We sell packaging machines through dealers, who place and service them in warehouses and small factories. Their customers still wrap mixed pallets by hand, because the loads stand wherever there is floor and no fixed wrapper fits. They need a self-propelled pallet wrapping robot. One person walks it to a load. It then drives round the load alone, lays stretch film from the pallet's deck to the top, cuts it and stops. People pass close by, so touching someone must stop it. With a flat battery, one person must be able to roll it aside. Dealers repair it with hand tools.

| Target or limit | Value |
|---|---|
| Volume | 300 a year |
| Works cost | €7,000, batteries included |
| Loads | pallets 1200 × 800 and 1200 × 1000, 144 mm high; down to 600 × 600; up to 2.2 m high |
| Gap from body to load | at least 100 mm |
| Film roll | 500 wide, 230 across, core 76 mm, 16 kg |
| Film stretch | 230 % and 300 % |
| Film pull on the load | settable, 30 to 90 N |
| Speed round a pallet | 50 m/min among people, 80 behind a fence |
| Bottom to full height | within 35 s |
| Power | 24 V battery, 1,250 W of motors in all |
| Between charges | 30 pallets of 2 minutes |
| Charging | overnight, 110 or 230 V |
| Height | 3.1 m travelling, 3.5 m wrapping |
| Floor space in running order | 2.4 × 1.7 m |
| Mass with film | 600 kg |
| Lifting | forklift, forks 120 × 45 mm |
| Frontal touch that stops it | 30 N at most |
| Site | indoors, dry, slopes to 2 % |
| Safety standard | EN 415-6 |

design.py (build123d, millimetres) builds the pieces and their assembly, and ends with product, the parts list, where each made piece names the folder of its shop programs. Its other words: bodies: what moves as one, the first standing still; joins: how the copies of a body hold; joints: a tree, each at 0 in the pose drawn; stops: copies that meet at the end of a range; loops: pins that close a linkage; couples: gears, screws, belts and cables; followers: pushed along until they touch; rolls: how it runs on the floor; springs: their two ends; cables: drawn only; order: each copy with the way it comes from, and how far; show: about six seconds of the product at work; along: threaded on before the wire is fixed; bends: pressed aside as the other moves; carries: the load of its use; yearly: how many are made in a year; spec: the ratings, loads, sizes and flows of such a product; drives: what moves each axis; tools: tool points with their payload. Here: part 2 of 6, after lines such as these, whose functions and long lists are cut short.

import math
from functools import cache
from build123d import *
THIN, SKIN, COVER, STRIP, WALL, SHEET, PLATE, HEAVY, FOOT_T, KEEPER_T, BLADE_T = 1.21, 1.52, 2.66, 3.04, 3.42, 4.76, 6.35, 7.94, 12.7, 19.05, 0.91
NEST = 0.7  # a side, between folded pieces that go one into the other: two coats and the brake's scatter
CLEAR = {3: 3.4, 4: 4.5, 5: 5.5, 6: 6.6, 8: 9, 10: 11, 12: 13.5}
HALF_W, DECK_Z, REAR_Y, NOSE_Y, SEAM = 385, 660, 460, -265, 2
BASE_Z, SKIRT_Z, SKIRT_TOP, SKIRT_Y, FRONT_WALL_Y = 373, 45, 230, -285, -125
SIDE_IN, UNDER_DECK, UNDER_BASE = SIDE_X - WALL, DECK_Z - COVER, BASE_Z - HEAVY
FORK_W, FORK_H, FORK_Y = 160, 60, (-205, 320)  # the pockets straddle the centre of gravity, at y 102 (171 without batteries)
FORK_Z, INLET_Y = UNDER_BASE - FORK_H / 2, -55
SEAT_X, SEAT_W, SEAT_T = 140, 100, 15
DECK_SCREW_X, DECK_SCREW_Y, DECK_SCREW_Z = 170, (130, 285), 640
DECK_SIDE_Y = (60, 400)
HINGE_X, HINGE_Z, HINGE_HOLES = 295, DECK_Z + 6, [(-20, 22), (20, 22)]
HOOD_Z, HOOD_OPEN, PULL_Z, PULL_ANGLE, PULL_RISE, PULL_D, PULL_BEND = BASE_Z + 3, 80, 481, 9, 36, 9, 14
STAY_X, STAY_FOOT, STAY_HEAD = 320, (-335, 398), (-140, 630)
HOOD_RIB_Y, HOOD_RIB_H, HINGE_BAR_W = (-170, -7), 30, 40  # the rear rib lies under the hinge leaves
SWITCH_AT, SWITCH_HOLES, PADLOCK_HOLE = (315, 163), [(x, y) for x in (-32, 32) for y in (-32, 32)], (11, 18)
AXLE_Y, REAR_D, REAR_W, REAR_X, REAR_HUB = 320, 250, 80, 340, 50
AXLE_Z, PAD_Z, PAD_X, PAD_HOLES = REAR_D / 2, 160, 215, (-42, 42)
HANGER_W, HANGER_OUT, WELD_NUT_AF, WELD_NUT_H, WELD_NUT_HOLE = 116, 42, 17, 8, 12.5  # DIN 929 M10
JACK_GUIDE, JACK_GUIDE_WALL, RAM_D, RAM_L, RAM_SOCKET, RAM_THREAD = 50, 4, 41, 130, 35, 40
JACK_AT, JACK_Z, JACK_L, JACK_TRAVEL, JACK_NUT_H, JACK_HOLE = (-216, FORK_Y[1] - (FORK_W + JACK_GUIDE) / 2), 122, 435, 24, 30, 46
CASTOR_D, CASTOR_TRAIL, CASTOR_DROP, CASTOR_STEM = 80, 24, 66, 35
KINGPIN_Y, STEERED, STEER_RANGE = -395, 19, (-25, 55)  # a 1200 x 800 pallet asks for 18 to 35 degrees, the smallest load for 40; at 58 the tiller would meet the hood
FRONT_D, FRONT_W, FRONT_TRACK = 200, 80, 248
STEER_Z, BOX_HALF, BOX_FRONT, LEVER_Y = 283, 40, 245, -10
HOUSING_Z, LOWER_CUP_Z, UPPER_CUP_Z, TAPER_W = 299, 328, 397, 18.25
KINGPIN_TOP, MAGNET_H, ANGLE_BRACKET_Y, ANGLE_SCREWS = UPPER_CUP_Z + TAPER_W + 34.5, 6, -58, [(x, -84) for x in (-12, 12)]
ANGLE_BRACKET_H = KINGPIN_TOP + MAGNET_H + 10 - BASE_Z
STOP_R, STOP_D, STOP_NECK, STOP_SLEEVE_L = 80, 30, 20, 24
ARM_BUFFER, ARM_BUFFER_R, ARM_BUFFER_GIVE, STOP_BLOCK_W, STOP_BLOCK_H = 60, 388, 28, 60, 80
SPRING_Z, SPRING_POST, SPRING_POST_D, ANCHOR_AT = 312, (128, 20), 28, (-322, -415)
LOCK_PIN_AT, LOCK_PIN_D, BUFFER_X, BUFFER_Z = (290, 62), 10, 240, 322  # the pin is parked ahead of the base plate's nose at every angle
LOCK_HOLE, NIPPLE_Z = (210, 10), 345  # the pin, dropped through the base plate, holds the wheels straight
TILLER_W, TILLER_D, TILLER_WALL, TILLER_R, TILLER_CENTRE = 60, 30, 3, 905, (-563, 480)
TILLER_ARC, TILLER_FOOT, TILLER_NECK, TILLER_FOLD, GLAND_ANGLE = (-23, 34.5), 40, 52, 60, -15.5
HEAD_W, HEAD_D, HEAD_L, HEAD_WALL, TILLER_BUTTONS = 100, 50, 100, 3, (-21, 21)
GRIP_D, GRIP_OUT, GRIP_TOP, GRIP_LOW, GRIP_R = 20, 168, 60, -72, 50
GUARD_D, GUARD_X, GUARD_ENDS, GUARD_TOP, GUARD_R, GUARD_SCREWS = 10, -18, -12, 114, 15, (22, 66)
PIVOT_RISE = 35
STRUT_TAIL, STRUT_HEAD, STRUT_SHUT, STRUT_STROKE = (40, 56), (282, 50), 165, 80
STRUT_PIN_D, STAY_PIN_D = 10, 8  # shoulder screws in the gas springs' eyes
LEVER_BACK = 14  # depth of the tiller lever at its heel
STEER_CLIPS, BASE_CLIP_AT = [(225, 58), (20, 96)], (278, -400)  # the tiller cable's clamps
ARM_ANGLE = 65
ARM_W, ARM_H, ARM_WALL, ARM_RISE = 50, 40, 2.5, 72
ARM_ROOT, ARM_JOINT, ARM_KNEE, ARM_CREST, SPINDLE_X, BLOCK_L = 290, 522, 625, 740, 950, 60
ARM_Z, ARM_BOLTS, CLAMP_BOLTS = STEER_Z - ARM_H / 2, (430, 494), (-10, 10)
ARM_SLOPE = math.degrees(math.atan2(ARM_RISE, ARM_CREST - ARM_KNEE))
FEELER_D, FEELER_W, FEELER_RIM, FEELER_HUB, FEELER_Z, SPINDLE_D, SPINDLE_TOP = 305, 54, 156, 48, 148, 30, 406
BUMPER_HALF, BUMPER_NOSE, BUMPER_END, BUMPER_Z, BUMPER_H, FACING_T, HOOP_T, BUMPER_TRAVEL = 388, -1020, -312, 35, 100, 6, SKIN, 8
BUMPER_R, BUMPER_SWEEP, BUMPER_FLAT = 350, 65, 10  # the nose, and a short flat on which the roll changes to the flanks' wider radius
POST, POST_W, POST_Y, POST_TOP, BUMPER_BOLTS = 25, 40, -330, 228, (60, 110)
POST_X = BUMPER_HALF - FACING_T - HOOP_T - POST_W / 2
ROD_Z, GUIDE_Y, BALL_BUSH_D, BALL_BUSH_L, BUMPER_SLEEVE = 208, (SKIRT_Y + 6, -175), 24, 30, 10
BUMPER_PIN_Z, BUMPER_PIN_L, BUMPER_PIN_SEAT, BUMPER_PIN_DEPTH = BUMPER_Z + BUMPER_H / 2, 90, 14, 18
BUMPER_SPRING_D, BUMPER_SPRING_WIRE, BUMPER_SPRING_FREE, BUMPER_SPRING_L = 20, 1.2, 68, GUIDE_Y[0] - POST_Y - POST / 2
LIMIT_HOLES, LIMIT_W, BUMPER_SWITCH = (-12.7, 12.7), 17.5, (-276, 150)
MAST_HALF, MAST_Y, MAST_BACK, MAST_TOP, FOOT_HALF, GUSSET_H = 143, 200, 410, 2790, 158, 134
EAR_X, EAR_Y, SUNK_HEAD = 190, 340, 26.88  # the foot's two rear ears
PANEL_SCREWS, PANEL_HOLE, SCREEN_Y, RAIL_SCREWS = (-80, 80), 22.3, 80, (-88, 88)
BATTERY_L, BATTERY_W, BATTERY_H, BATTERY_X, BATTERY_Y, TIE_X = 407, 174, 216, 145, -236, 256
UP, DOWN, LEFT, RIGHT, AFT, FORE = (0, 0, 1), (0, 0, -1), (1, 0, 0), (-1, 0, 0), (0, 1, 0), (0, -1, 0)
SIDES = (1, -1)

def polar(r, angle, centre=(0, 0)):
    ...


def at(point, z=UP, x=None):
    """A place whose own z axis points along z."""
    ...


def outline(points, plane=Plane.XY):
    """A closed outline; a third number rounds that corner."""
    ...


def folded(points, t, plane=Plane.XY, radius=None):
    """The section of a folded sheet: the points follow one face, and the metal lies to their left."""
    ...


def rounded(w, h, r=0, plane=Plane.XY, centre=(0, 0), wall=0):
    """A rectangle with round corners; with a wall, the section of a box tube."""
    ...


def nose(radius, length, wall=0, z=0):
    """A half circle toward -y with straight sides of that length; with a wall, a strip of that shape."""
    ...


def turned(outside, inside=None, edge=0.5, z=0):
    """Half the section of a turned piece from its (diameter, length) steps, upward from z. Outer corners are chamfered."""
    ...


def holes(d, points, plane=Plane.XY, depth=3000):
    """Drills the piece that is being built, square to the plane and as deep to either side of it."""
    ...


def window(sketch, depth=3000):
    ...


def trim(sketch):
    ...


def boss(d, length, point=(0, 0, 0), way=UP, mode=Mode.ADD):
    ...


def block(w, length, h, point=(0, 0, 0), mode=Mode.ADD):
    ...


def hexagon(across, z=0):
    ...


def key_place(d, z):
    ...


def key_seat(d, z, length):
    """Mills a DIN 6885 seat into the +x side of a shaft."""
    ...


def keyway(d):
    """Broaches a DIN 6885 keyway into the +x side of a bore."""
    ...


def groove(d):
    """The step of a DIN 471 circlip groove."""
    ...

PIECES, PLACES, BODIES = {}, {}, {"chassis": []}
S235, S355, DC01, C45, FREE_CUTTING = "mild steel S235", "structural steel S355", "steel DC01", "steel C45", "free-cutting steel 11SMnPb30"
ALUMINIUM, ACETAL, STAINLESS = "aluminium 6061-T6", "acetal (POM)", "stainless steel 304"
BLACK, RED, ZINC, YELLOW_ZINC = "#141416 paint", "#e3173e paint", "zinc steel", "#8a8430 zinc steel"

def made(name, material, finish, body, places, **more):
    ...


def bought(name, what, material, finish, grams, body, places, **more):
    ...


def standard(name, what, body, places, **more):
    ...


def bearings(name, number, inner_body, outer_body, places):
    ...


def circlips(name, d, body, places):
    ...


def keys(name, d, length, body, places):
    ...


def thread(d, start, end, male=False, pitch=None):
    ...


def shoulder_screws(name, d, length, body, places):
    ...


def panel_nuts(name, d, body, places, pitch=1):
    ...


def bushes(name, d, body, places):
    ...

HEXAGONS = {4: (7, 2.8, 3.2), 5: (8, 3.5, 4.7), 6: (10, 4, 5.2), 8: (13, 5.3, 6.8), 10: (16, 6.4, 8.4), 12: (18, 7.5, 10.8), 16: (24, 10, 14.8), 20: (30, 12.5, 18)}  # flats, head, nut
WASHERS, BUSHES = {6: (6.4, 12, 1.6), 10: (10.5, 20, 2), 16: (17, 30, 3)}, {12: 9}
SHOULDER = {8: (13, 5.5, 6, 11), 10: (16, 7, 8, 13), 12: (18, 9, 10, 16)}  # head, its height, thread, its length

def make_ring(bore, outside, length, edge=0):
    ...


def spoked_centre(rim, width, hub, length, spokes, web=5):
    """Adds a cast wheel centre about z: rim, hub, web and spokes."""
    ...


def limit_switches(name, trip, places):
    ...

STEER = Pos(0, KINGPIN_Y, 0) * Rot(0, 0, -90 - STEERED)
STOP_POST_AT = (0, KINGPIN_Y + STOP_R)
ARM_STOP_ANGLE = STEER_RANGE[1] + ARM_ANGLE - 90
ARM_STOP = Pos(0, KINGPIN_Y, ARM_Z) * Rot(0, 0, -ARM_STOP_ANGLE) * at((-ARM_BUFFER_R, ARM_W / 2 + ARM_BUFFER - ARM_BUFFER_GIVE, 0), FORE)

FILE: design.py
def make_kingpin_housing():  # seats for two 30207 cups and a 45 x 72 seal
    with BuildPart() as part:
        revolve(turned([(96, UNDER_BASE - HOUSING_Z), (88, UPPER_CUP_Z + 17 - UNDER_BASE)],
                       [(71.94, LOWER_CUP_Z - HOUSING_Z), (64, UPPER_CUP_Z - LOWER_CUP_Z), (71.94, 17)], 1))
        boss(6, 50, (0, 0, NIPPLE_Z - HOUSING_Z), LEFT, Mode.SUBTRACT)
    return part.part


def make_grease_nipple():
    with BuildPart() as part:
        revolve(turned([(6, 5.5), (4.4, 7), (6.5, 4)], edge=1, z=-5.5))
        extrude(hexagon(7), 3)
    return part.part


def make_jack_nut():
    with BuildPart() as part:
        revolve(turned([(40, JACK_NUT_H - 10), (32, 10)], 20))
        boss(8, 30, (0, 0, 10), LEFT, Mode.SUBTRACT)
    return part.part


def make_jack_guide():
    with BuildPart() as part:
        extrude(rounded(JACK_GUIDE, JACK_GUIDE, JACK_GUIDE_WALL + 2, wall=JACK_GUIDE_WALL), JACK_Z + 5 - UNDER_BASE)
        boss(10, JACK_GUIDE, (0, 0, JACK_NUT_Z + 10 - UNDER_BASE), LEFT, Mode.SUBTRACT)
    return part.part


def make_stop_block():  # its mitred end faces the feeler arm at full lock
    lean = STOP_BLOCK_W / 2 * math.tan(math.radians(ARM_STOP_ANGLE))
    with BuildPart() as part:
        extrude(outline([(-STOP_BLOCK_W / 2, lean), (STOP_BLOCK_W / 2, -lean), *[(s * STOP_BLOCK_W / 2, FRONT_WALL_Y - ARM_STOP.position.Y) for s in SIDES]],
                        Plane.XY.offset(UNDER_BASE - FORK_H - ARM_Z)), STOP_BLOCK_H, DOWN)
        holes(10, [(0, 0)], Plane.XZ.rotated((0, 0, -ARM_STOP_ANGLE)), 14)
    return part.part


def make_stay_lug():
    foot = BASE_Z - STAY_FOOT[1]
    with BuildPart() as part:
        extrude(outline([(-28, foot), (28, foot), (13, 15, 8), (-13, 15, 8)]), FOOT_T)
        holes(6, [(0, 0)])
    return part.part


JACK_NUT_Z = UNDER_BASE - JACK_NUT_H + 10
made("Base plate", S235, BLACK, "chassis", Pos(0, 0, UNDER_BASE), threads=[thread(8, (s * TIE_X, BATTERY_Y, 0), (s * TIE_X, BATTERY_Y, HEAVY)) for s in SIDES])
made("Left side plate", S235, BLACK, "chassis", Pos())
made("Right side plate", S235, BLACK, "chassis", Pos())
made("Front wall", S235, BLACK, "chassis", at((0, FRONT_WALL_Y + STRIP, 0), FORE))
made("Rear wall", S235, BLACK, "chassis", Pos())
made("Fork channel", S235, BLACK, "chassis", [at((0, y, FORK_Z), LEFT) for y in FORK_Y])
made("Mast bearer", S235, BLACK, "chassis", [at((s * SEAT_X - SHEET / 2, 0, BASE_Z), LEFT) for s in SIDES])
made("Left mast seat", S235, BLACK, "chassis", Pos(SEAT_X, 0, UNDER_DECK - SEAT_T / 2))
made("Right mast seat", S235, BLACK, "chassis", Pos(-SEAT_X, 0, UNDER_DECK - SEAT_T / 2))
made("Hinge bar", S235, BLACK, "chassis", [at((0, HINGE_HOLES[0][1], UNDER_DECK), UP, (s, 0, 0)) for s in SIDES])
made("Axle hanger", S235, BLACK, "chassis", [at((s * PAD_X, AXLE_Y, PAD_Z), UP, (s, 0, 0)) for s in SIDES])
made("Hanger gusset", S235, BLACK, "chassis", [p * at((0, PLATE / 2, 0), FORE) for p in PLACES["Axle hanger"]])
made("Bumper guide", S235, BLACK, "chassis", [at((s * POST_X, y + BALL_BUSH_L, z), FORE, (s, 0, 0)) for s in SIDES for y, z in (*[(y, ROD_Z) for y in GUIDE_Y], (GUIDE_Y[0], BUMPER_PIN_Z))])
made("Kingpin housing", S355, BLACK, "chassis", Pos(0, KINGPIN_Y, HOUSING_Z))
bought("Grease nipple", "cone grease nipple M6, straight, 7 across flats", "steel", ZINC, 3, "chassis", at((48, KINGPIN_Y, NIPPLE_Z), LEFT), threads=[thread(6, (0, 0, 0), (0, 0, -5.5), True)])
made("Jack nut", S355, BLACK, "chassis", Pos(*JACK_AT, JACK_NUT_Z), threads=[thread(20, (0, 0, 0), (0, 0, JACK_NUT_H)), thread(8, (10, 0, 10), (20, 0, 10))])
made("Jack guide", S235, BLACK, "chassis", Pos(*JACK_AT, UNDER_BASE))
made("Stop block", S235, BLACK, "chassis", Pos(ARM_STOP.position))
made("Stay lug", S235, BLACK, "chassis", at((STAY_X + 10, *STAY_FOOT), LEFT))

# ---------------------------------------------------------------- traction and emergency wheel
AXLE, MOTOR_OFFSET = Pos(0, AXLE_Y, AXLE_Z), (-128, 62)
REAR_WHEELS = [at((s * REAR_X, AXLE_Y, AXLE_Z), (s, 0, 0), UP) for s in SIDES]
REAR_BODIES = ["left rear wheel", "right rear wheel"]
HUB_END = REAR_HUB / 2 - 5  # the hub lies inward, so that its nut stays inside the body's width


def make_transaxle_case():
    with BuildPart() as part:
        extrude(outline([(78, -72, 60), (78, 72, 60), (-90, 130, 50), (-196, 130, 60), (-196, 0, 60), (-50, -72, 50)], Plane.YZ.offset(20)), 80)
        boss(52, 570, (-285, 0, 0), LEFT)
        boss(110, 130, (-5, 0, 0), LEFT)
        for s in SIDES:
            block(44, 112, 14, (s * PAD_X, 0, PAD_Z - AXLE_Z - 14))
            block(44, 44, 24, (s * PAD_X, 0, 0))
            holes(CLEAR[10], [(s * PAD_X, y) for y in PAD_HOLES])
            boss(30.1, 130, (s * 155, 0, 0), (s, 0, 0), Mode.SUBTRACT)
            boss(42.1, 12.2, (s * 259.9, 0, 0), (s, 0, 0), Mode.SUBTRACT)
    return part.part


def make_traction_motor():
    with BuildPart() as part:
        revolve(turned([(126, 14), (118, 122), (124, 14)], edge=1))
        block(24, 40, 40, (-66, 0, 40))
    return part.part


def make_motor_brake(d):
    with BuildPart() as part:
        revolve(turned([(d, 8), (d - 8, 6), (d, 22)], edge=1))
    return part.part


def make_encoder():
    with BuildPart() as part:
        revolve(turned([(44, 10)], edge=1))
    return part.part


def make_half_shaft():
    with BuildPart() as part:
        revolve(turned([(30, 100), (42, 12), (30, 38), (25, REAR_HUB - 1), (16, 25)], z=HUB_END - REAR_HUB - 150))
        key_seat(25, HUB_END - REAR_HUB / 2, 40)
    return part.part


def make_rear_wheel_centre():
    with BuildPart() as part:
        spoked_centre(190, REAR_W, 56, 2 * HUB_END, 8)
        boss(56, REAR_HUB, (0, 0, HUB_END), DOWN)
        holes(25, [(0, 0)])
        keyway(25)
    return part.part


def make_jack_ram():
    socket = [(20, RAM_THREAD), (17.5, 5)]
    with BuildPart() as part:
        revolve(turned([(RAM_D, RAM_L)], [*socket, (0, RAM_L - 2 * (RAM_THREAD + 5)), *socket[::-1]], 1))
        holes(10, [(0, RAM_L / 2)], Plane.XZ)  # for a tommy bar
    return part.part


def make_castor_fork():
    with BuildPart() as part:
        extrude(outline([(-24, -12), (CASTOR_TRAIL - 8, -CASTOR_DROP - 10, 6), (CASTOR_TRAIL + 12, -CASTOR_DROP - 10, 6), (26, -12)], Plane.XZ), 21, both=True)
        block(100, 34, 80, (0, 0, -98), Mode.SUBTRACT)
        boss(62, 14, way=DOWN)
        boss(20, CASTOR_STEM)
        boss(10, 48, (CASTOR_TRAIL, -24, -CASTOR_DROP), AFT)
    return part.part


TRANSAXLE = "differential transaxle gearbox 25:1 with DC motor 24 V 750 W 3000 rpm, Hall encoder and spring brake 8 N m"
bought("Transaxle case", TRANSAXLE, "aluminium A380", "aluminium", 11000, "chassis", AXLE)
bought("Traction motor", TRANSAXLE, "steel", "black paint", 7000, "chassis", AXLE * at((100, *MOTOR_OFFSET), LEFT, DOWN))
bought("Traction brake", TRANSAXLE, "steel", ZINC, 1200, "chassis", AXLE * at((250, *MOTOR_OFFSET), LEFT))
bought("Traction encoder", TRANSAXLE, "PA6-GF30", "black plastic", 40, "chassis", AXLE * at((286, *MOTOR_OFFSET), LEFT))
bought("Half shaft", TRANSAXLE, "alloy steel 42CrMo4", "steel", 1100, REAR_BODIES, REAR_WHEELS, threads=[thread(16, (0, 0, HUB_END), (0, 0, HUB_END + 24), True)])
keys("Wheel key", 25, 40, REAR_BODIES, [p * key_place(25, HUB_END - REAR_HUB / 2) for p in REAR_WHEELS])
bought("Rear wheel centre", "drive wheel 250 x 80, bore 25 keyed, 400 kg", "aluminium A356", "aluminium", 1700, REAR_BODIES, REAR_WHEELS)
bought("Rear tyre", "drive wheel 250 x 80, bore 25 keyed, 400 kg", "rubber", "#8e8c90 rubber", 1900, REAR_BODIES, REAR_WHEELS)
standard("Wheel washer", "ISO7089 M16", REAR_BODIES, [p * Pos(0, 0, HUB_END) for p in REAR_WHEELS])
standard("Wheel nut", "ISO10511 M16", REAR_BODIES, [p * Pos(0, 0, HUB_END + 3) for p in REAR_WHEELS])
standard("Axle bolt", "ISO4762 M10x35", "chassis", [at((s * PAD_X, AXLE_Y + y, PAD_Z - 14), DOWN) for s in SIDES for y in PAD_HOLES])
bought("Axle nut", "hexagon weld nut DIN 929 M10, unplated", S235, BLACK, 10, "chassis", [Pos(s * PAD_X, AXLE_Y + y, PAD_Z + PLATE) for s in SIDES for y in PAD_HOLES],
       threads=[thread(10, (0, 0, -1), (0, 0, WELD_NUT_H))])
JACK = Pos(*JACK_AT, JACK_Z)
# The castor meets the floor after 16 mm; the last 8 rock the robot onto its left wheels, and the differential frees the one drive wheel that still bears.
CASTOR = "heavy stem castor 80 x 34, M20 x 35, cast polyamide, 350 kg"
# Two nuts, jammed together right under a plug in the deck, take a 30 mm socket. The thread locks itself, and a nylon-tipped screw drags on it against vibration.
# The castor bears 2.7 kN. Its ram runs in a welded guide, which takes the bending from trail and floor joints; the screw takes the thrust.
JACK_TOP = JACK * Pos(0, 0, RAM_L - RAM_SOCKET + JACK_L)
standard("Jack screw", f"ROD M20x{JACK_L} 8.8", "jack", JACK_TOP)
standard("Jack lock nut", "ISO4032 M20", "jack", [*[JACK_TOP * Pos(0, 0, -k * HEXAGONS[20][2]) for k in (2, 1)], JACK * Pos(0, 0, RAM_L)])
standard("Jack stop nut", "ISO4032 M20", "jack", [Pos(*JACK_AT, JACK_NUT_Z + JACK_NUT_H + JACK_TRAVEL + k * HEXAGONS[20][2]) for k in (0, 1)])  # a second jammed pair ends the travel
bought("Jack drag screw", "set screw M8x12 with nylon tip", "steel", "blackened steel", 3, "chassis", at((JACK_AT[0] + 22, JACK_AT[1], JACK_NUT_Z + 10), LEFT),
       threads=[thread(8, (0, 0, 0), (0, 0, -12), True)])
made("Jack ram", FREE_CUTTING, ZINC, "jack", JACK, threads=[thread(20, (0, 0, z), (0, 0, z + s * RAM_THREAD)) for s, z in zip(SIDES, (0, RAM_L))])
bought("Castor fork", CASTOR, "steel", ZINC, 560, "jack", JACK, threads=[thread(20, (0, 0, 0), (0, 0, CASTOR_STEM), True)])
bought("Castor wheel", CASTOR, "pa6", "ivory plastic", 190, "emergency wheel", JACK * at((CASTOR_TRAIL, 0, -CASTOR_DROP), AFT))

# ---------------------------------------------------------------- steering bracket
UNDER_STEER = STEER_Z - HEAVY
ARM = STEER * Rot(0, 0, -ARM_ANGLE) * Pos(0, 0, ARM_Z)
FRONT_WHEELS = [STEER * at((0, s * FRONT_TRACK / 2, FRONT_D / 2), (0, s, 0)) for s in SIDES]
FRONT_BODIES = ["left front wheel", "right front wheel"]


def on_tiller(angle, along=0):
    """A place on the tiller's centre line: z along the tube, x toward its front."""
    x, z = polar(TILLER_R, angle, TILLER_CENTRE)
    return Pos(x, 0, z) * Rot(0, -angle, 0) * Pos(0, 0, along)


def swung(point, centre, angle):
    return polar(math.dist(point, centre), math.degrees(math.atan2(point[1] - centre[1], point[0] - centre[0])) + angle, centre)


PIVOT = on_tiller(TILLER_ARC[0], PIVOT_RISE - TILLER_FOOT)
PIVOT_AT = (PIVOT.position.X, PIVOT.position.Z)
STRUT_FOLDED, STRUT_THREAD = swung(STRUT_HEAD, PIVOT_AT, -TILLER_FOLD), SHOULDER[STRUT_PIN_D][2]
BUFFER_L = TILLER_CENTRE[0] + math.sqrt((TILLER_R - TILLER_D / 2 - 6) ** 2 - (TILLER_CENTRE[1] - BUFFER_Z + 12) ** 2) + 6 - BUFFER_X


def make_steering_plate():
    notch, tab = ARM_W / 2 + 0.2, LOCK_PIN_AT[0] + 14
    wing = [swung(p, (0, 0), -ARM_ANGLE) for p in [(365, notch + 9), (365, notch), (ARM_ROOT, notch), (ARM_ROOT, -notch), (355, -notch), (355, -notch - 14)]]
    short = math.degrees(1 / STOP_R)  # the slot clears the stop by 1 at its sides, and meets it at its ends
    with BuildPart() as part:
        extrude(outline([(0, 75), (tab, 75, 10), (tab, 46, 10), (272, 46, 6), (272, -38, 4), (310, -38, 4), *wing, (*polar(235, -ARM_ANGLE - 12), 60), (-20, -100)]), HEAVY)
        boss(224, HEAVY)
        with BuildSketch():
            with BuildLine(mode=Mode.PRIVATE):
                swing = CenterArc((0, 0), STOP_R, 180 + STEER_RANGE[0] + short, STEER_RANGE[1] - STEER_RANGE[0] - 2 * short)
            SlotArc(swing, STOP_D + 2)
        extrude(amount=HEAVY, mode=Mode.SUBTRACT)
        holes(36.3, [(0, 0)])
        holes(CLEAR[12], [SPRING_POST])
        holes(LOCK_PIN_D + 0.5, [LOCK_PIN_AT, LOCK_HOLE])
        holes(CLEAR[5], STEER_CLIPS)
    return part.part


def make_steering_cheek():
    with BuildPart() as part:
        extrude(outline([(-38, 70, 15), (30, 70, 20), (60, 98, 20), (BOX_FRONT, 98, 6), (BOX_FRONT, UNDER_STEER), (-38, UNDER_STEER)]), PLATE / 2, both=True)
        holes(28.4, [(0, FRONT_D / 2)])
    return part.part


def make_steering_front():
    with BuildPart() as part:
        extrude(outline([(-BOX_HALF, 150), (BOX_HALF, 150), (BOX_HALF, UNDER_STEER), (-BOX_HALF, UNDER_STEER)]), PLATE)
    return part.part


def make_tiller_ear():
    with BuildPart() as part:
        extrude(outline([(-91, -36), (18, -36, 18), (18, 20, 18), (-91, 20)]), HEAVY)
        holes(12.2, [(0, 0)])
    return part.part


def make_steering_keel():  # carries the tiller's gas spring, and its nose stops the folded tiller
    stop = STRUT_FOLDED[0] - 12
    with BuildPart() as part:
        extrude(outline([(45, UNDER_STEER), (45, 130), (24, 70), (24, 41, 12), (58, 41, 12), (80, 52), (stop, 52), (stop, 165),
                         (BOX_FRONT - PLATE, 165), (BOX_FRONT - PLATE, UNDER_STEER)]), FOOT_T)
        window(rounded(95, 135, 25, centre=(118, 177)))
        holes(STRUT_THREAD, [STRUT_TAIL])
    return part.part


def make_buffer_lug():
    with BuildPart() as part:
        extrude(outline([(-20, STEER_Z - BUFFER_Z), (20, STEER_Z - BUFFER_Z), (20, 17, 14), (-20, 17, 14)]), HEAVY)
        holes(8, [(0, 0)])
    return part.part


def make_kingpin():
    shoulder = LOWER_CUP_Z - TAPER_W
    with BuildPart() as part:
        revolve(turned([(36, 16), (45, shoulder - STEER_Z), (35.02, UPPER_CUP_Z + TAPER_W - 1.5 - shoulder), (16, 6), (20, 30)],
                       [(0, KINGPIN_TOP - STEER_Z - 1), (6.8, 4), (8, 13)], 0.8, -16))
    return part.part


def make_angle_magnet():
    with BuildPart() as part:
        extrude(hexagon(13), MAGNET_H)
        boss(8, 10, way=DOWN)
    return part.part


def make_angle_bracket():  # holds the steering sensor over the kingpin
    with BuildPart() as part:
        extrude(folded([(ANGLE_SCREWS[0][1] - 10, 0), (ANGLE_BRACKET_Y, 0), (ANGLE_BRACKET_Y, ANGLE_BRACKET_H), (20, ANGLE_BRACKET_H)], SHEET, Plane.YZ), 22, both=True)
        holes(18, [(0, 0)])
        holes(CLEAR[5], ANGLE_SCREWS)
    return part.part


def make_kingpin_cap():
    with BuildPart() as part:
        revolve(turned([(46, 1.5), (86, 5)], 20.5))
    return part.part


def make_front_axle():
    end = [(19.98, FRONT_W + 0.3), groove(20), (19.98, 3)]  # the standing inner rings slip on
    with BuildPart() as part:
        revolve(turned([*end[::-1], (28, FRONT_TRACK - FRONT_W), *end], z=-(FRONT_TRACK - FRONT_W) / 2 - sum(length for _, length in end)))
    return part.part


def make_front_wheel_centre():
    with BuildPart() as part:
        spoked_centre(156, FRONT_W, 60, FRONT_W, 8)
        holes(41, [(0, 0)])
        for s in SIDES:
            holes(46.98, [(0, 0)], Plane.XY.offset(s * FRONT_W / 2), 14)
    return part.part


def make_spring_anchor():
    neck = UNDER_BASE - SPRING_Z + 2.5
    with BuildPart() as part:
        revolve(turned([(46, 18), (SPRING_POST_D, neck), (9.4, 4), (12, 22)], edge=1, z=-neck - 18))
    return part.part


def make_spring_post():
    with BuildPart() as part:
        revolve(turned([(12, 22), (9.4, 4), (SPRING_POST_D, SPRING_Z + 2.5 - STEER_Z), (38, 6)], edge=1, z=-26))
    return part.part


def make_stop_post():
    drop = UNDER_BASE - UNDER_STEER + 8
    with BuildPart() as part:
        revolve(turned([(24, 4), (STOP_NECK + 0.6, STOP_SLEEVE_L), (40, drop - STOP_SLEEVE_L), (32, 10)], z=-drop - 4))
    return part.part


def make_stop_sleeve():
    return make_ring(STOP_NECK, STOP_D, STOP_SLEEVE_L)


def make_lock_pin():
    with BuildPart() as part:
        revolve(turned([(LOCK_PIN_D, 185)], z=-105))
    return part.part


def make_lock_pin_collar():
    with BuildPart() as part:
        revolve(turned([(16, 14)], LOCK_PIN_D + 0.1))
    return part.part


made("Steering plate", S235, BLACK, "steering", STEER * Pos(0, 0, UNDER_STEER))
made("Steering cheek", S235, BLACK, "steering", [STEER * at((0, s * (BOX_HALF + PLATE / 2), 0), FORE) for s in SIDES])
made("Steering front", S235, BLACK, "steering", STEER * at((BOX_FRONT - PLATE, 0, 0), LEFT))
made("Tiller ear", S235, BLACK, "steering", [STEER * at((PIVOT_AT[0], y, PIVOT_AT[1]), FORE) for y in (BOX_HALF, HEAVY - BOX_HALF)])
made("Steering keel", S235, BLACK, "steering", STEER * at((0, LEVER_Y, 0), FORE))
made("Buffer lug", S235, BLACK, "steering", STEER * at((BUFFER_X - HEAVY, 0, BUFFER_Z), LEFT))
made("Kingpin", S355, "steel", "steering", STEER * Pos(0, 0, STEER_Z))
made("Front axle", S355, "steel", "steering", STEER * at((0, 0, FRONT_D / 2), AFT))
made("Kingpin cap", FREE_CUTTING, ZINC, "steering", STEER * Pos(0, 0, UPPER_CUP_Z + TAPER_W))
standard("Kingpin nut", "ISO10511 M20", "steering", STEER * Pos(0, 0, UPPER_CUP_Z + TAPER_W + 6.5))
# From the steering angle and the traction encoder the PLC works out the heading, and so counts laps; past 48 degrees it stops: the feeler has lost the load.
# It holds the speed to what stops between hoop and tiller: 60 m/min straight, 50 at 19 degrees, 40 at 27, 30 at 35 and 18 at 48. With 0.05 s of delay and
# the 2.5 m/s2 that the rear tyres bear with the carriage raised, these stops take 250, 181, 122, 75 and 33 mm, of the 262, 188, 132, 84 and 34 left after the trip.
ANGLE_SENSOR = "contactless magnetic angle sensor M18x1, 0 to 10 V, 24 V"
bought("Angle magnet", "position magnet in a hexagon screw M8x10", STAINLESS, "stainless steel", 10, "steering", STEER * Pos(0, 0, KINGPIN_TOP), threads=[thread(8, (0, 0, 0), (0, 0, -10), True)])
made("Angle bracket", S235, ZINC, "chassis", Pos(0, KINGPIN_Y, BASE_Z), threads=[thread(18, (0, 0, ANGLE_BRACKET_H), (0, 0, ANGLE_BRACKET_H + SHEET), pitch=1)])
standard("Angle bracket screw", "ISO4762 M5x12", "chassis", [Pos(x, KINGPIN_Y + y, BASE_Z + SHEET) for x, y in ANGLE_SCREWS])
bought("Angle sensor", ANGLE_SENSOR, "brass C360", "nickel", 45, "chassis", Pos(0, KINGPIN_Y, KINGPIN_TOP + MAGNET_H + 2), threads=[thread(18, (0, 0, 0), (0, 0, 36), True, 1)])
panel_nuts("Angle sensor nut", 18, "chassis", Pos(0, KINGPIN_Y, BASE_Z + ANGLE_BRACKET_H + SHEET))

TAPERS = [at((0, KINGPIN_Y, LOWER_CUP_Z), DOWN), Pos(0, KINGPIN_Y, UPPER_CUP_Z)]
bought("Taper cup", "taper roller bearing 30207, 35 x 72 x 18.25", "bearing steel 100Cr6", "ground steel", 106, "chassis", TAPERS)
bought("Taper cone", "taper roller bearing 30207, 35 x 72 x 18.25", "bearing steel 100Cr6", "ground steel", 214, "steering", TAPERS)
bought("Kingpin seal", "rotary shaft seal 45 x 72 x 8, type A, nbr", "rubber NBR", "black rubber", 30, "chassis", Pos(0, KINGPIN_Y, HOUSING_Z + 1))
bought("Front wheel centre", "wheel 200 x 80, grey rubber on aluminium, 350 kg", "aluminium A380", "aluminium", 1400, FRONT_BODIES, FRONT_WHEELS)
bought("Front tyre", "wheel 200 x 80, grey rubber on aluminium, 350 kg", "rubber", "#8e8c90 rubber", 1100, FRONT_BODIES, FRONT_WHEELS)
bearings("Front bearing", 6204, "steering", [b for b in FRONT_BODIES for _ in SIDES], [p * at((0, 0, s * (FRONT_W / 2 - 14)), (0, 0, s)) for p in FRONT_WHEELS for s in SIDES])
circlips("Front circlip", 20, "steering", [p * Pos(0, 0, FRONT_W / 2 + 0.35) for p in FRONT_WHEELS])
bought("Front spacer", "bearing spacer tube 20.2 x 26 x 52, steel", "steel", "steel", 86, "steering", [p * Pos(0, 0, 14 - FRONT_W / 2) for p in FRONT_WHEELS])
bought("Tiller buffer", "polyurethane buffer 36 x 71, stud M8", "TPU", "#e39a2b plastic", 95, "steering", STEER * at((BUFFER_X, 0, BUFFER_Z), LEFT),
       threads=[thread(8, (0, 0, 0), (0, 0, -8), True)])
made("Spring anchor", C45, YELLOW_ZINC, "chassis", Pos(*ANCHOR_AT, UNDER_BASE))
made("Stop post", S355, BLACK, "chassis", Pos(*STOP_POST_AT, UNDER_BASE))
made("Stop sleeve", "rubber NR", "black rubber", "chassis", Pos(*STOP_POST_AT, UNDER_STEER - 8))
bought("Arm buffer", f"cellular polyurethane buffer {ARM_BUFFER} x {ARM_BUFFER}, stud M10, takes 50 J in {ARM_BUFFER_GIVE} mm", "foam", "black rubber", 130, "chassis", ARM_STOP,
       threads=[thread(10, (0, 0, 0), (0, 0, -12), True)])
standard("Anchor nut", "ISO10511 M12", "chassis", Pos(*ANCHOR_AT, BASE_Z))
made("Spring post", C45, YELLOW_ZINC, "steering", STEER * Pos(*SPRING_POST, STEER_Z))
standard("Spring post nut", "ISO10511 M12", "steering", STEER * at((*SPRING_POST, UNDER_STEER), DOWN))
SPRING_ENDS = Vector(*ANCHOR_AT, SPRING_Z), (STEER * Pos(*SPRING_POST, SPRING_Z)).position
SPRING_LINE = SPRING_ENDS[1] - SPRING_ENDS[0]
bought("Steering spring", "extension spring 5 x 40, 36 coils, free length 217 between loop centres, 4.1 N/mm", "spring steel", "blackened steel", 640, "chassis",
       at(SPRING_ENDS[0], tuple(SPRING_LINE), UP))
made("Lock pin", STAINLESS, "stainless steel", "steering", STEER * Pos(*LOCK_PIN_AT, STEER_Z))
made("Lock pin collar", STAINLESS, "stainless steel", "steering", STEER * Pos(*LOCK_PIN_AT, STEER_Z))

# ---------------------------------------------------------------- tiller
TILLER_HEAD = STEER * on_tiller(TILLER_ARC[1], TILLER_NECK)
STRUT_L = math.dist(STRUT_TAIL, STRUT_HEAD)
GRIP_PATH = [(HEAD_W / 2, GRIP_TOP), (GRIP_OUT, GRIP_TOP), (GRIP_OUT, GRIP_LOW), (TILLER_W / 2, GRIP_LOW)]
BUTTON_SCREW_Z = HEAD_L - 14
GUARD_PATH = [(s * (HEAD_W + GUARD_D) / 2, z) for s, z in ((1, GUARD_ENDS), (1, GUARD_TOP), (-1, GUARD_TOP), (-1, GUARD_ENDS))]


def make_tiller_tube():
    foot, low, high, neck = on_tiller(TILLER_ARC[0], -TILLER_FOOT), on_tiller(TILLER_ARC[0]), on_tiller(TILLER_ARC[1]), on_tiller(TILLER_ARC[1], TILLER_NECK)
    with BuildPart() as part:
        with BuildLine() as path:
            Line(foot.position, low.position)
            ThreePointArc(low.position, on_tiller(0).position, high.position)
            Line(high.position, neck.position)
        sweep(rounded(TILLER_D, TILLER_W, 4, Plane(foot), wall=TILLER_WALL), path.wire())
        holes(20, [PIVOT_AT], Plane.XZ)
        holes(12, [polar(TILLER_R, GLAND_ANGLE, TILLER_CENTRE)], Plane.XZ.offset(-TILLER_W / 2), 5)
    return part.part


def make_tiller_boss():
    with BuildPart() as part:
        revolve(turned([(19.9, TILLER_W + 1.6)], 14, 0.3, -TILLER_W / 2 - 0.8))
    return part.part


def make_tiller_foot():
    with BuildPart() as part:
        extrude(rounded(TILLER_D, TILLER_W, 4), -HEAVY)
    return part.part


def make_tiller_lever():
    heel, back, toe = [(PIVOT * Pos(s * TILLER_D / 2, 0, -PIVOT_RISE - HEAVY - drop)).position for s, drop in ((-1, 0), (-1, LEVER_BACK), (1, 0))]
    with BuildPart() as part:
        extrude(outline([(heel.X, heel.Z), (back.X, back.Z, 10), polar(11, 240, STRUT_HEAD), polar(11, 40, STRUT_HEAD), (toe.X, toe.Z)]), FOOT_T)
        boss(24, FOOT_T, (*STRUT_HEAD, 0))
        holes(STRUT_THREAD, [STRUT_HEAD])
    return part.part


def make_tiller_head():
    with BuildPart() as part:
        extrude(rounded(HEAD_D, HEAD_W, 6, Plane.XY.offset(COVER), wall=HEAD_WALL), HEAD_L - COVER)
        holes(CLEAR[3], [(0, BUTTON_SCREW_Z)], Plane.XZ)
        holes(3, [(GUARD_X, z) for z in GUARD_SCREWS], Plane.XZ)
    return part.part


def make_tiller_head_floor():
    with BuildPart() as part:
        extrude(rounded(HEAD_D, HEAD_W, 6), COVER)
        window(rounded(20, 44, 6))
    return part.part


def make_button_plate():
    half = HEAD_W / 2 - HEAD_WALL - NEST
    with BuildPart() as part:
        extrude(folded([(half, HEAD_L - 24), (half, HEAD_L), (-half, HEAD_L), (-half, HEAD_L - 24)], STRIP, Plane.YZ), HEAD_D / 2 - 6, both=True)
        holes(PANEL_HOLE, [(0, y) for y in TILLER_BUTTONS])  # IEC 60947-5-1, 22 mm
        holes(3, [(0, BUTTON_SCREW_Z)], Plane.XZ)
    return part.part


def make_tiller_grip():
    with BuildPart() as part:
        with BuildLine() as path:
            FilletPolyline(*GRIP_PATH, radius=GRIP_R)
        with BuildSketch(Plane(at((*GRIP_PATH[0], 0), LEFT))):
            Circle(GRIP_D / 2)
            Circle(GRIP_D / 2 - 2, mode=Mode.SUBTRACT)
        sweep(path=path.wire())
    return part.part


def make_button_guard():
    with BuildPart() as part:
        with BuildLine() as path:
            FilletPolyline(*GUARD_PATH, radius=GUARD_R)
        with BuildSketch(Plane(at((*GUARD_PATH[0], 0), AFT))):
            Circle(GUARD_D / 2)
        sweep(path=path.wire())
        holes(CLEAR[3], [(z, 0) for z in GUARD_SCREWS], Plane.YZ)
    return part.part


def make_guard_knob():
    with BuildPart() as part:
        revolve(outline([(0, 0), (14, 0, 6), (14, 16, 7), (0, 16)], Plane.XZ))
        holes(GUARD_D, [(0, 0)], depth=11)
    return part.part


@cache
def make_push_button():
    with BuildPart() as part:
        revolve(turned([(18, 18), (22, 16), (29.5, 7), (22, 3)], z=-34))
    return part.part


def make_cable_gland():
    with BuildPart() as part:
        revolve(turned([(12, 6), (13, 14)], z=-6))
        extrude(hexagon(15), 9)
        holes(6.5, [(0, 0)])
    return part.part


PANEL_THREAD = [thread(22, (0, 0, 0), (0, 0, -16), True, 1)]


GLAND = on_tiller(GLAND_ANGLE) * at((0, TILLER_W / 2, 0), AFT)
made("Tiller tube", S235, BLACK, "tiller", STEER, threads=[thread(12, GLAND.position, (GLAND * Pos(0, 0, -TILLER_WALL)).position, pitch=1.5)])
made("Tiller boss", S235, BLACK, "tiller", STEER * PIVOT * at((0, 0, 0), AFT))
made("Tiller foot", S235, BLACK, "tiller", STEER * on_tiller(TILLER_ARC[0], -TILLER_FOOT))
made("Tiller lever", S235, BLACK, "tiller", STEER * at((0, LEVER_Y, 0), FORE))
made("Tiller head floor", S235, BLACK, "tiller", TILLER_HEAD)
made("Tiller head", S235, BLACK, "tiller", TILLER_HEAD)
made("Tiller grip", S235, BLACK, "tiller", [TILLER_HEAD * at((0, 0, 0), (s, 0, 0), (0, s, 0)) for s in SIDES])
made("Button plate", S235, ZINC, "tiller", TILLER_HEAD)
standard("Button plate screw", "ISO7380 M3x8", "tiller", [TILLER_HEAD * at((0, s * HEAD_W / 2, BUTTON_SCREW_Z), (0, s, 0)) for s in SIDES])
made("Button guard", STAINLESS, "chrome", "tiller", TILLER_HEAD * at((GUARD_X, 0, 0), LEFT))
standard("Guard screw", "ISO7380 M3x14", "tiller", [TILLER_HEAD * at((GUARD_X, s * (HEAD_W / 2 + GUARD_D), z), (0, s, 0)) for s in SIDES for z in GUARD_SCREWS], finish=ZINC)
bought("Guard knob", "round knob 28 x 16, tapped M10", "bakelite", "#dd1430 plastic", 11, "tiller", [TILLER_HEAD * at((GUARD_X, y, GUARD_ENDS + 10), DOWN) for y, _ in GUARD_PATH[::3]],
       threads=[thread(GUARD_D, (0, 0, 0), (0, 0, 11))])
bought("Drive button", "push button 22 mm, momentary, 1 NO, 24 V 3 A", "stainless steel 304", "chrome", 30, "tiller", [TILLER_HEAD * Pos(0, y, HEAD_L) for y in TILLER_BUTTONS], threads=PANEL_THREAD)
panel_nuts("Drive button nut", 22, "tiller", [p * at((0, 0, -STRIP), DOWN) for p in PLACES["Drive button"]])
bought("Cable gland", "brass cable gland M12x1.5, for 6 mm cable", "brass C360", "nickel", 12, "tiller", STEER * GLAND, threads=[thread(12, (0, 0, 0), (0, 0, -6), True, 1.5)])
bushes("Tiller bush", 12, "tiller", [STEER * PIVOT * at((0, s * (TILLER_W / 2 + 0.8), 0), (0, s, 0)) for s in SIDES])
shoulder_screws("Tiller pin", 12, 2 * BOX_HALF, "steering", STEER * PIVOT * at((0, -BOX_HALF, 0), FORE))
standard("Tiller nut", "ISO10511 M10", "steering", STEER * PIVOT * at((0, BOX_HALF, 0), AFT))
STRUT = STEER * at((STRUT_TAIL[0], 0, STRUT_TAIL[1]), FORE, (STRUT_HEAD[0] - STRUT_TAIL[0], 0, STRUT_HEAD[1] - STRUT_TAIL[1]))
TILLER_SPRING = "gas spring 8/18, eyes 19 wide with bore 10, stroke 80, length 245, 700 N, groove-damped in any position, last 25 mm at 0.05 m/s"  # 37 N m against the folded tiller's 28
bought("Tiller strut tube", TILLER_SPRING, S235, "black paint", 105, "tiller strut tube", STRUT)
bought("Tiller strut rod", TILLER_SPRING, C45, "chrome", 75, "tiller strut rod", STRUT)
shoulder_screws("Strut pin", STRUT_PIN_D, 20, ["steering", "tiller"], [STEER * at((x, LEVER_Y + 20, z), AFT) for x, z in (STRUT_TAIL, STRUT_HEAD)])

# ---------------------------------------------------------------- feeler
ARM_PATH = [(ARM_ROOT, 0), (ARM_JOINT, 0), (ARM_KNEE, 0), (ARM_CREST, ARM_RISE), (SPINDLE_X - BLOCK_L / 2, ARM_RISE)]
ARM_LENGTHS = [math.dist(a, b) for a, b in zip(ARM_PATH, ARM_PATH[1:])]
ARM_MITRES = [(0, 0), (0, -ARM_SLOPE / 2), (ARM_SLOPE / 2, ARM_SLOPE / 2), (-ARM_SLOPE / 2, 0)]
FEELER = ARM * Pos(SPINDLE_X, 0, FEELER_Z - ARM_Z)
SPINDLE_BLOCK = ARM * Pos(SPINDLE_X, 0, ARM_RISE)
FEELER_LIFT = ARM_Z + ARM_RISE - ARM_H / 2 - FEELER_Z - FEELER_HUB / 2 - 22
TONGUE_PLAY = 1
TONGUE_W, TONGUE_D = ARM_W - 2 * ARM_WALL - TONGUE_PLAY, ARM_H - 2 * ARM_WALL - TONGUE_PLAY


def arm_tube(k):
    """One mitred length of the feeler arm's box tube, along x."""
    start, end = [ARM_H * math.tan(math.radians(a)) for a in ARM_MITRES[k]]
    with BuildPart() as part:
        extrude(rounded(ARM_W, ARM_H, 5, Plane.YZ.offset(-ARM_H), wall=ARM_WALL), ARM_LENGTHS[k] + 2 * ARM_H)
        trim(outline([(-start, -ARM_H), (ARM_LENGTHS[k] - end, -ARM_H), (ARM_LENGTHS[k] + end, ARM_H), (start, ARM_H)], Plane.XZ))
    return part.part


def make_arm_socket():
    with BuildPart() as part:
        add(arm_tube(0))
        holes(10.5, [(x - ARM_ROOT, 0) for x in ARM_BOLTS], Plane.XZ)
    return part.part


def make_arm_root():
    return arm_tube(1)


def make_arm_crank():
    return arm_tube(2)


def make_arm_end():
    return arm_tube(3)


def make_arm_tongue():
    with BuildPart() as part:
        extrude(rounded(TONGUE_W, TONGUE_D, 6, Plane.YZ.offset(-120)), 160)
        holes(10.5, [(x - ARM_JOINT, TONGUE_PLAY / 2) for x in ARM_BOLTS], Plane.XZ)
    return part.part


def make_spindle_block():
    with BuildPart() as part:
        Box(BLOCK_L, ARM_W, ARM_H)
        holes(SPINDLE_D, [(0, 0)])
        holes(8, [(0, z) for z in CLAMP_BOLTS], Plane.XZ.offset(-ARM_W / 2), ARM_W / 2)
    return part.part


def make_feeler_spindle():
    with BuildPart() as part:
        revolve(turned([(12, 18), (9.4, 3), (19.98, FEELER_HUB - 0.5), (26, 3), (34, 19), (SPINDLE_D - 0.1, SPINDLE_TOP - FEELER_Z - FEELER_HUB / 2 - 22)],
                       edge=1, z=-FEELER_HUB / 2 - 20.5))
    return part.part


def make_feeler_washer():
    return make_ring(12.5, 26, SHEET)


def make_spindle_collar():
    with BuildPart() as part:
        revolve(turned([(46, 12)], SPINDLE_D + 0.1, 1))
        holes(6, [(0, 6)], Plane.XZ.offset(23), 12)
    return part.part


def make_feeler_rim():
    with BuildPart() as part:
        spoked_centre(FEELER_RIM, 44, 58, FEELER_HUB, 5, web=0)
        holes(36, [(0, 0)])
        for s in SIDES:
            holes(41.94, [(0, 0)], Plane.XY.offset(s * FEELER_HUB / 2), 12)
    return part.part


def make_feeler_tyre():
    bead, tread, half = FEELER_RIM / 2, FEELER_D / 2, FEELER_W / 2
    with BuildPart() as part:
        revolve(outline([(bead, -20), (bead + 30, -half, 40), (tread, -half, 26), (tread, half, 26), (bead + 30, half, 40), (bead, 20)], Plane.XZ))
        for z in (-8, 8):
            revolve(rounded(10, 3, plane=Plane.XZ, centre=(tread + 1, z)), mode=Mode.SUBTRACT)
        for s in SIDES:
            revolve(rounded(2, 3, plane=Plane.XZ, centre=(tread - 32, s * half)), mode=Mode.SUBTRACT)
            with Locations(*[Rot(0, 0, 10 * k + 2.5 * s) * Pos(tread - 7, 0, s * (half - 6)) * Rot(0, s * 42, 0) * Rot(0, 0, 25) for k in range(36)]):
                Box(24, 4, 8, mode=Mode.SUBTRACT)
    return part.part


made("Arm socket", S235, BLACK, "steering", ARM * Pos(ARM_ROOT, 0, 0))
made("Arm tongue", S235, BLACK, "steering", ARM * Pos(ARM_JOINT, 0, -TONGUE_PLAY / 2))
made("Arm root", S235, BLACK, "steering", ARM * Pos(ARM_JOINT, 0, 0))
made("Arm crank", S235, BLACK, "steering", ARM * Pos(ARM_KNEE, 0, 0) * Rot(0, -ARM_SLOPE, 0))
made("Arm end", S235, BLACK, "steering", ARM * Pos(ARM_CREST, 0, ARM_RISE))
made("Spindle block", S235, BLACK, "steering", SPINDLE_BLOCK)
standard("Arm bolt", "ISO4017 M10x65", "steering", [ARM * at((x, ARM_W / 2, 0), AFT) for x in ARM_BOLTS])
standard("Arm nut", "ISO10511 M10", "steering", [ARM * at((x, -ARM_W / 2, 0), FORE) for x in ARM_BOLTS])
standard("Spindle clamp bolt", "ISO4017 M8x12", "steering", [SPINDLE_BLOCK * at((0, SPINDLE_D / 2 - 0.05 + 12, z), AFT) for z in CLAMP_BOLTS])
made("Feeler spindle", C45, "chrome", "feeler spindle", FEELER)
made("Spindle collar", FREE_CUTTING, ZINC, "feeler spindle", SPINDLE_BLOCK * Pos(0, 0, ARM_H / 2))
standard("Collar screw", "ISO4026 M6x8", "feeler spindle", SPINDLE_BLOCK * at((0, 0.05 - SPINDLE_D / 2 - 8, ARM_H / 2 + 6), FORE))
bought("Feeler rim", "pneumatic wheel 12 x 2.125 on a five-spoke rim", "PA6-GF30", "#1583d6 plastic", 380, "feeler wheel", FEELER)
bought("Feeler tyre", "pneumatic wheel 12 x 2.125 on a five-spoke rim", "rubber", "#2c2c30 rubber", 900, "feeler wheel", FEELER)
bearings("Feeler bearing", 6004, "feeler spindle", "feeler wheel", [FEELER * at((0, 0, s * (FEELER_HUB / 2 - 12)), (0, 0, s)) for s in SIDES])
bought("Feeler spacer", "bearing spacer tube 20.2 x 26 x 24, steel", "steel", "steel", 40, "feeler spindle", FEELER * Pos(0, 0, 12 - FEELER_HUB / 2))
made("Feeler washer", S235, ZINC, "feeler spindle", FEELER * at((0, 0, -FEELER_HUB / 2), DOWN))
standard("Feeler nut", "ISO10511 M12", "feeler spindle", FEELER * at((0, 0, -FEELER_HUB / 2 - SHEET), DOWN))

# ---------------------------------------------------------------- bumper
# Each end of the hoop slides back by itself on a rod in two ball bushes; a pin in a third bush keeps its post from turning. It opens its switch after 2 mm:
# that is 15 N and 6 mm on the nose, 17 N and 14 mm at 30 degrees round it, 26 N and 32 mm at 60. The spring hoop then folds in while the robot brakes.
ROD_START, ROD_CLIP = POST_Y + POST / 2, GUIDE_Y[1] + BALL_BUSH_L + WASHERS[16][2]


def bumper_strip(inset, t, hole):
    nose_centre = (0, BUMPER_NOSE + BUMPER_R)
    knee = polar(BUMPER_FLAT, BUMPER_SWEEP, polar(BUMPER_R, BUMPER_SWEEP - 90, nose_centre))
    flank_r = (BUMPER_HALF - knee[0]) / (1 - math.sin(math.radians(BUMPER_SWEEP)))
    flank_centre = polar(flank_r, BUMPER_SWEEP + 90, knee)
    with BuildPart() as part:
        with BuildSketch():
            for under, mode in ((inset, Mode.ADD), (inset + t, Mode.SUBTRACT)):
                x, y = polar(BUMPER_R - under, BUMPER_SWEEP - 90, nose_centre)
                flank = [polar(flank_r - under, (BUMPER_SWEEP - 90) * k / 2, flank_centre) for k in (2, 1, 0)]
                with BuildLine():
                    ThreePointArc((-x, y), (0, BUMPER_NOSE + under), (x, y))
                    for s in SIDES:
                        side = [(s * u, v) for u, v in flank]
                        Line((s * x, y), side[0])
                        ThreePointArc(*side)
                        Polyline(side[2], (side[2][0], BUMPER_END), (0, BUMPER_END))
                make_face(mode=mode)
        extrude(amount=BUMPER_H)
        holes(hole, [(POST_Y, z - BUMPER_Z) for z in BUMPER_BOLTS], Plane.YZ)
    return part.part


def make_bumper_hoop():
    return bumper_strip(FACING_T, HOOP_T, CLEAR[8])


def make_bumper_facing():  # the bolts' sleeves pass through it and bear on the steel
    return bumper_strip(0, FACING_T, 20)


def make_bumper_post():
    with BuildPart() as part:
        extrude(rounded(POST_W, POST, 3, Plane.XY.offset(SKIRT_Z)), POST_TOP - SKIRT_Z)
        holes(CLEAR[10], [(0, ROD_Z)], Plane.XZ)  # the rod finds its place before its bolt is drawn tight
        holes(BUMPER_PIN_SEAT, [(0, BUMPER_PIN_Z)], Plane.XZ.offset(-POST / 2), BUMPER_PIN_DEPTH)
        holes(8, [(0, z) for z in BUMPER_BOLTS], Plane.YZ)
    return part.part


def make_bumper_rod():
    end = FRONT_WALL_Y - BUMPER_TRAVEL
    with BuildPart() as part:
        revolve(turned([(16, ROD_CLIP - ROD_START), groove(16), (16, end - ROD_CLIP - groove(16)[1])], [(10, 20), (8.5, 4), (0, end - ROD_START - 24)]))
    return part.part


def make_bumper_pin():  # pressed into the post up to its shoulder
    with BuildPart() as part:
        revolve(turned([(BUMPER_PIN_SEAT + 0.05, BUMPER_PIN_DEPTH - 1), (16, BUMPER_PIN_L - BUMPER_PIN_DEPTH + 1)]))
    return part.part


def make_bumper_spring():
    return make_ring(BUMPER_SPRING_D - 2 * BUMPER_SPRING_WIRE, BUMPER_SPRING_D, BUMPER_SPRING_L)


def make_ball_bush():
    with BuildPart() as part:
        revolve(turned([(BALL_BUSH_D + 0.04, BALL_BUSH_L)], 16.04))
    return part.part


made("Bumper hoop", "stainless spring steel 301", "stainless steel", "bumper", Pos(0, 0, BUMPER_Z))
made("Bumper facing", "rubber", "#2e3230 rubber", "bumper", Pos(0, 0, BUMPER_Z))
made("Bumper post", S235, ZINC, "bumper", [Pos(s * POST_X, POST_Y, 0) for s in SIDES])
made("Bumper rod", "hardened shaft steel", "ground steel", "bumper", [at((s * POST_X, ROD_START, ROD_Z), AFT) for s in SIDES])
made("Bumper pin", "hardened shaft steel", "ground steel", "bumper", [at((s * POST_X, ROD_START - BUMPER_PIN_DEPTH + 1, BUMPER_PIN_Z), AFT) for s in SIDES])
made("Bumper spring", "spring steel", "blackened steel", "chassis", [at((s * POST_X, GUIDE_Y[0], ROD_Z), FORE) for s in SIDES])
bought("Bumper sleeve", f"spacer sleeve 8.4 x 18 x {BUMPER_SLEEVE}, steel", "steel", ZINC, 16, "bumper",
       [at((s * (BUMPER_HALF - FACING_T), POST_Y, z), (s, 0, 0)) for s in SIDES for z in BUMPER_BOLTS])
standard("Bumper bolt", "ISO4017 M8x25", "bumper", [p * Pos(0, 0, BUMPER_SLEEVE) for p in PLACES["Bumper sleeve"]], finish=ZINC)
standard("Rod washer", "ISO7089 M10", "bumper", [at((s * POST_X, POST_Y - POST / 2, ROD_Z), FORE) for s in SIDES], finish=ZINC)
standard("Rod clamp bolt", "ISO4017 M10x45", "bumper", [p * Pos(0, 0, WASHERS[10][2]) for p in PLACES["Rod washer"]], finish=ZINC)
bought("Bumper bush", "linear ball bush KH1630, 16 x 24 x 30, with gap seals", "bearing steel 100Cr6", "steel", 28, "chassis", PLACES["Bumper guide"])
standard("Bumper washer", "ISO7089 M16", "bumper", [at((s * POST_X, ROD_CLIP, ROD_Z), FORE) for s in SIDES])
circlips("Bumper circlip", 16, "bumper", [at((s * POST_X, ROD_CLIP + 0.05, ROD_Z), AFT, UP) for s in SIDES])
limit_switches("Bumper switch", 1.5, [at((s * SIDE_IN, *BUMPER_SWITCH), (-s, 0, 0), (0, 0, -s)) for s in SIDES])  # each leaf is set 0.5 off its post

# ---------------------------------------------------------------- decks and hood
HOOD = Pos(0, NOSE_Y, 0)
PULL_FEET = [Rot(0, 0, s * PULL_ANGLE) * at((0, -HALF_W, PULL_Z), FORE) for s in (-1, 1)]
PULL_PATH = [polar(HALF_W + rise, -90 + s * PULL_ANGLE, (0, HALF_W)) for s, rise in ((-1, 2), (-1, PULL_RISE), (1, PULL_RISE), (1, 2))]
STAY_L, STAY_SHUT = math.dist(STAY_FOOT, STAY_HEAD), 285
STAY_OPEN = math.dist(STAY_FOOT, swung(STAY_HEAD, (0, HINGE_Z), -HOOD_OPEN))


def deck():
    with BuildPart() as part:
        extrude(folded([(HALF_W, DECK_Z - 32), (HALF_W, DECK_Z), (FOOT_HALF + 1, DECK_Z)], COVER, Plane.XZ.offset(-SEAM)), SEAM - REAR_Y)
        window(rounded(2 * EAR_X + 2, MAST_BACK - EAR_Y + 32, 4, centre=(0, (EAR_Y + MAST_BACK) / 2 - 14)))  # round the mast foot's ear
        holes(CLEAR[5], [(DECK_SCREW_X, y) for y in DECK_SCREW_Y])
        holes(CLEAR[5], [(y, DECK_SCREW_Z) for y in DECK_SIDE_Y], Plane.YZ)
        for x, y in HINGE_HOLES:  # open slots: the deck slides out from under the slackened hinge
            window(rounded(7, 2 * y + 7, 3, centre=(HINGE_X + x, 0)))
    return part.part


def make_left_deck():
    with BuildPart() as part:
        add(deck())
        holes(58, [SWITCH_AT])
        holes(CLEAR[5], [(SWITCH_AT[0] + x, SWITCH_AT[1] + y) for x, y in SWITCH_HOLES])
    return part.part


def make_right_deck():
    with BuildPart() as part:
        add(deck())
        mirror(about=Plane.YZ, mode=Mode.REPLACE)
        holes(JACK_HOLE, [JACK_AT])
    return part.part


def make_hood_top():
    with BuildPart() as part:
        extrude(nose(HALF_W, -NOSE_Y - SEAM), SKIN)
        holes(CLEAR[5], [(s * HINGE_X + x, -NOSE_Y - y) for s in SIDES for x, y in HINGE_HOLES])
    return part.part

def hood_wall_blank():
    with BuildPart() as part:
        extrude(nose(HALF_W, -NOSE_Y - SEAM, SKIN, HOOD_Z), DECK_Z - SKIN - HOOD_Z)
    return part.part


def make_hood_wall():
    with BuildPart() as part:
        add(hood_wall_blank())
        for foot in PULL_FEET:
            holes(CLEAR[5], [(0, 0)], Plane(foot), 5)
    return part.part


def make_hood_rib():
    with BuildPart() as part:
        extrude(rounded(2 * (HALF_W - SKIN), HOOD_RIB_H, centre=(0, -HOOD_RIB_H / 2)), SHEET / 2, both=True)
    return part.part


def make_hood_lug():  # spans the two ribs
    front, back, top = HOOD_RIB_Y[0] + SHEET / 2, HOOD_RIB_Y[1] - SHEET / 2, DECK_Z - SKIN
    with BuildPart() as part:
        extrude(outline([(front, top - 4), (front, STAY_HEAD[1] - 15, 10), (STAY_HEAD[0] + 20, STAY_HEAD[1] - 15), (back, top - HOOD_RIB_H), (back, top - 4)]), FOOT_T)
        holes(6, [STAY_HEAD])
    return part.part


def make_hood_trim():
    with BuildPart() as part:
        extrude(nose(HALF_W + 2.5, -NOSE_Y - SEAM, SKIN + 5, BASE_Z), 16)
        extrude(nose(HALF_W - 0.2, -NOSE_Y, SKIN - 0.4, HOOD_Z), 16, mode=Mode.SUBTRACT)
    return part.part


def make_hood_pull():
    with BuildPart() as part:
        with BuildLine() as path:
            FilletPolyline(*PULL_PATH, radius=PULL_BEND)
        ends = [Plane(path.wire() @ k, z_dir=path.wire() % k) for k in (0, 1)]
        with BuildSketch(ends[0]):
            Circle(PULL_D / 2)
        sweep(path=path.wire())
        for end in ends:
            holes(5, [(0, 0)], end, 10)
    return part.part
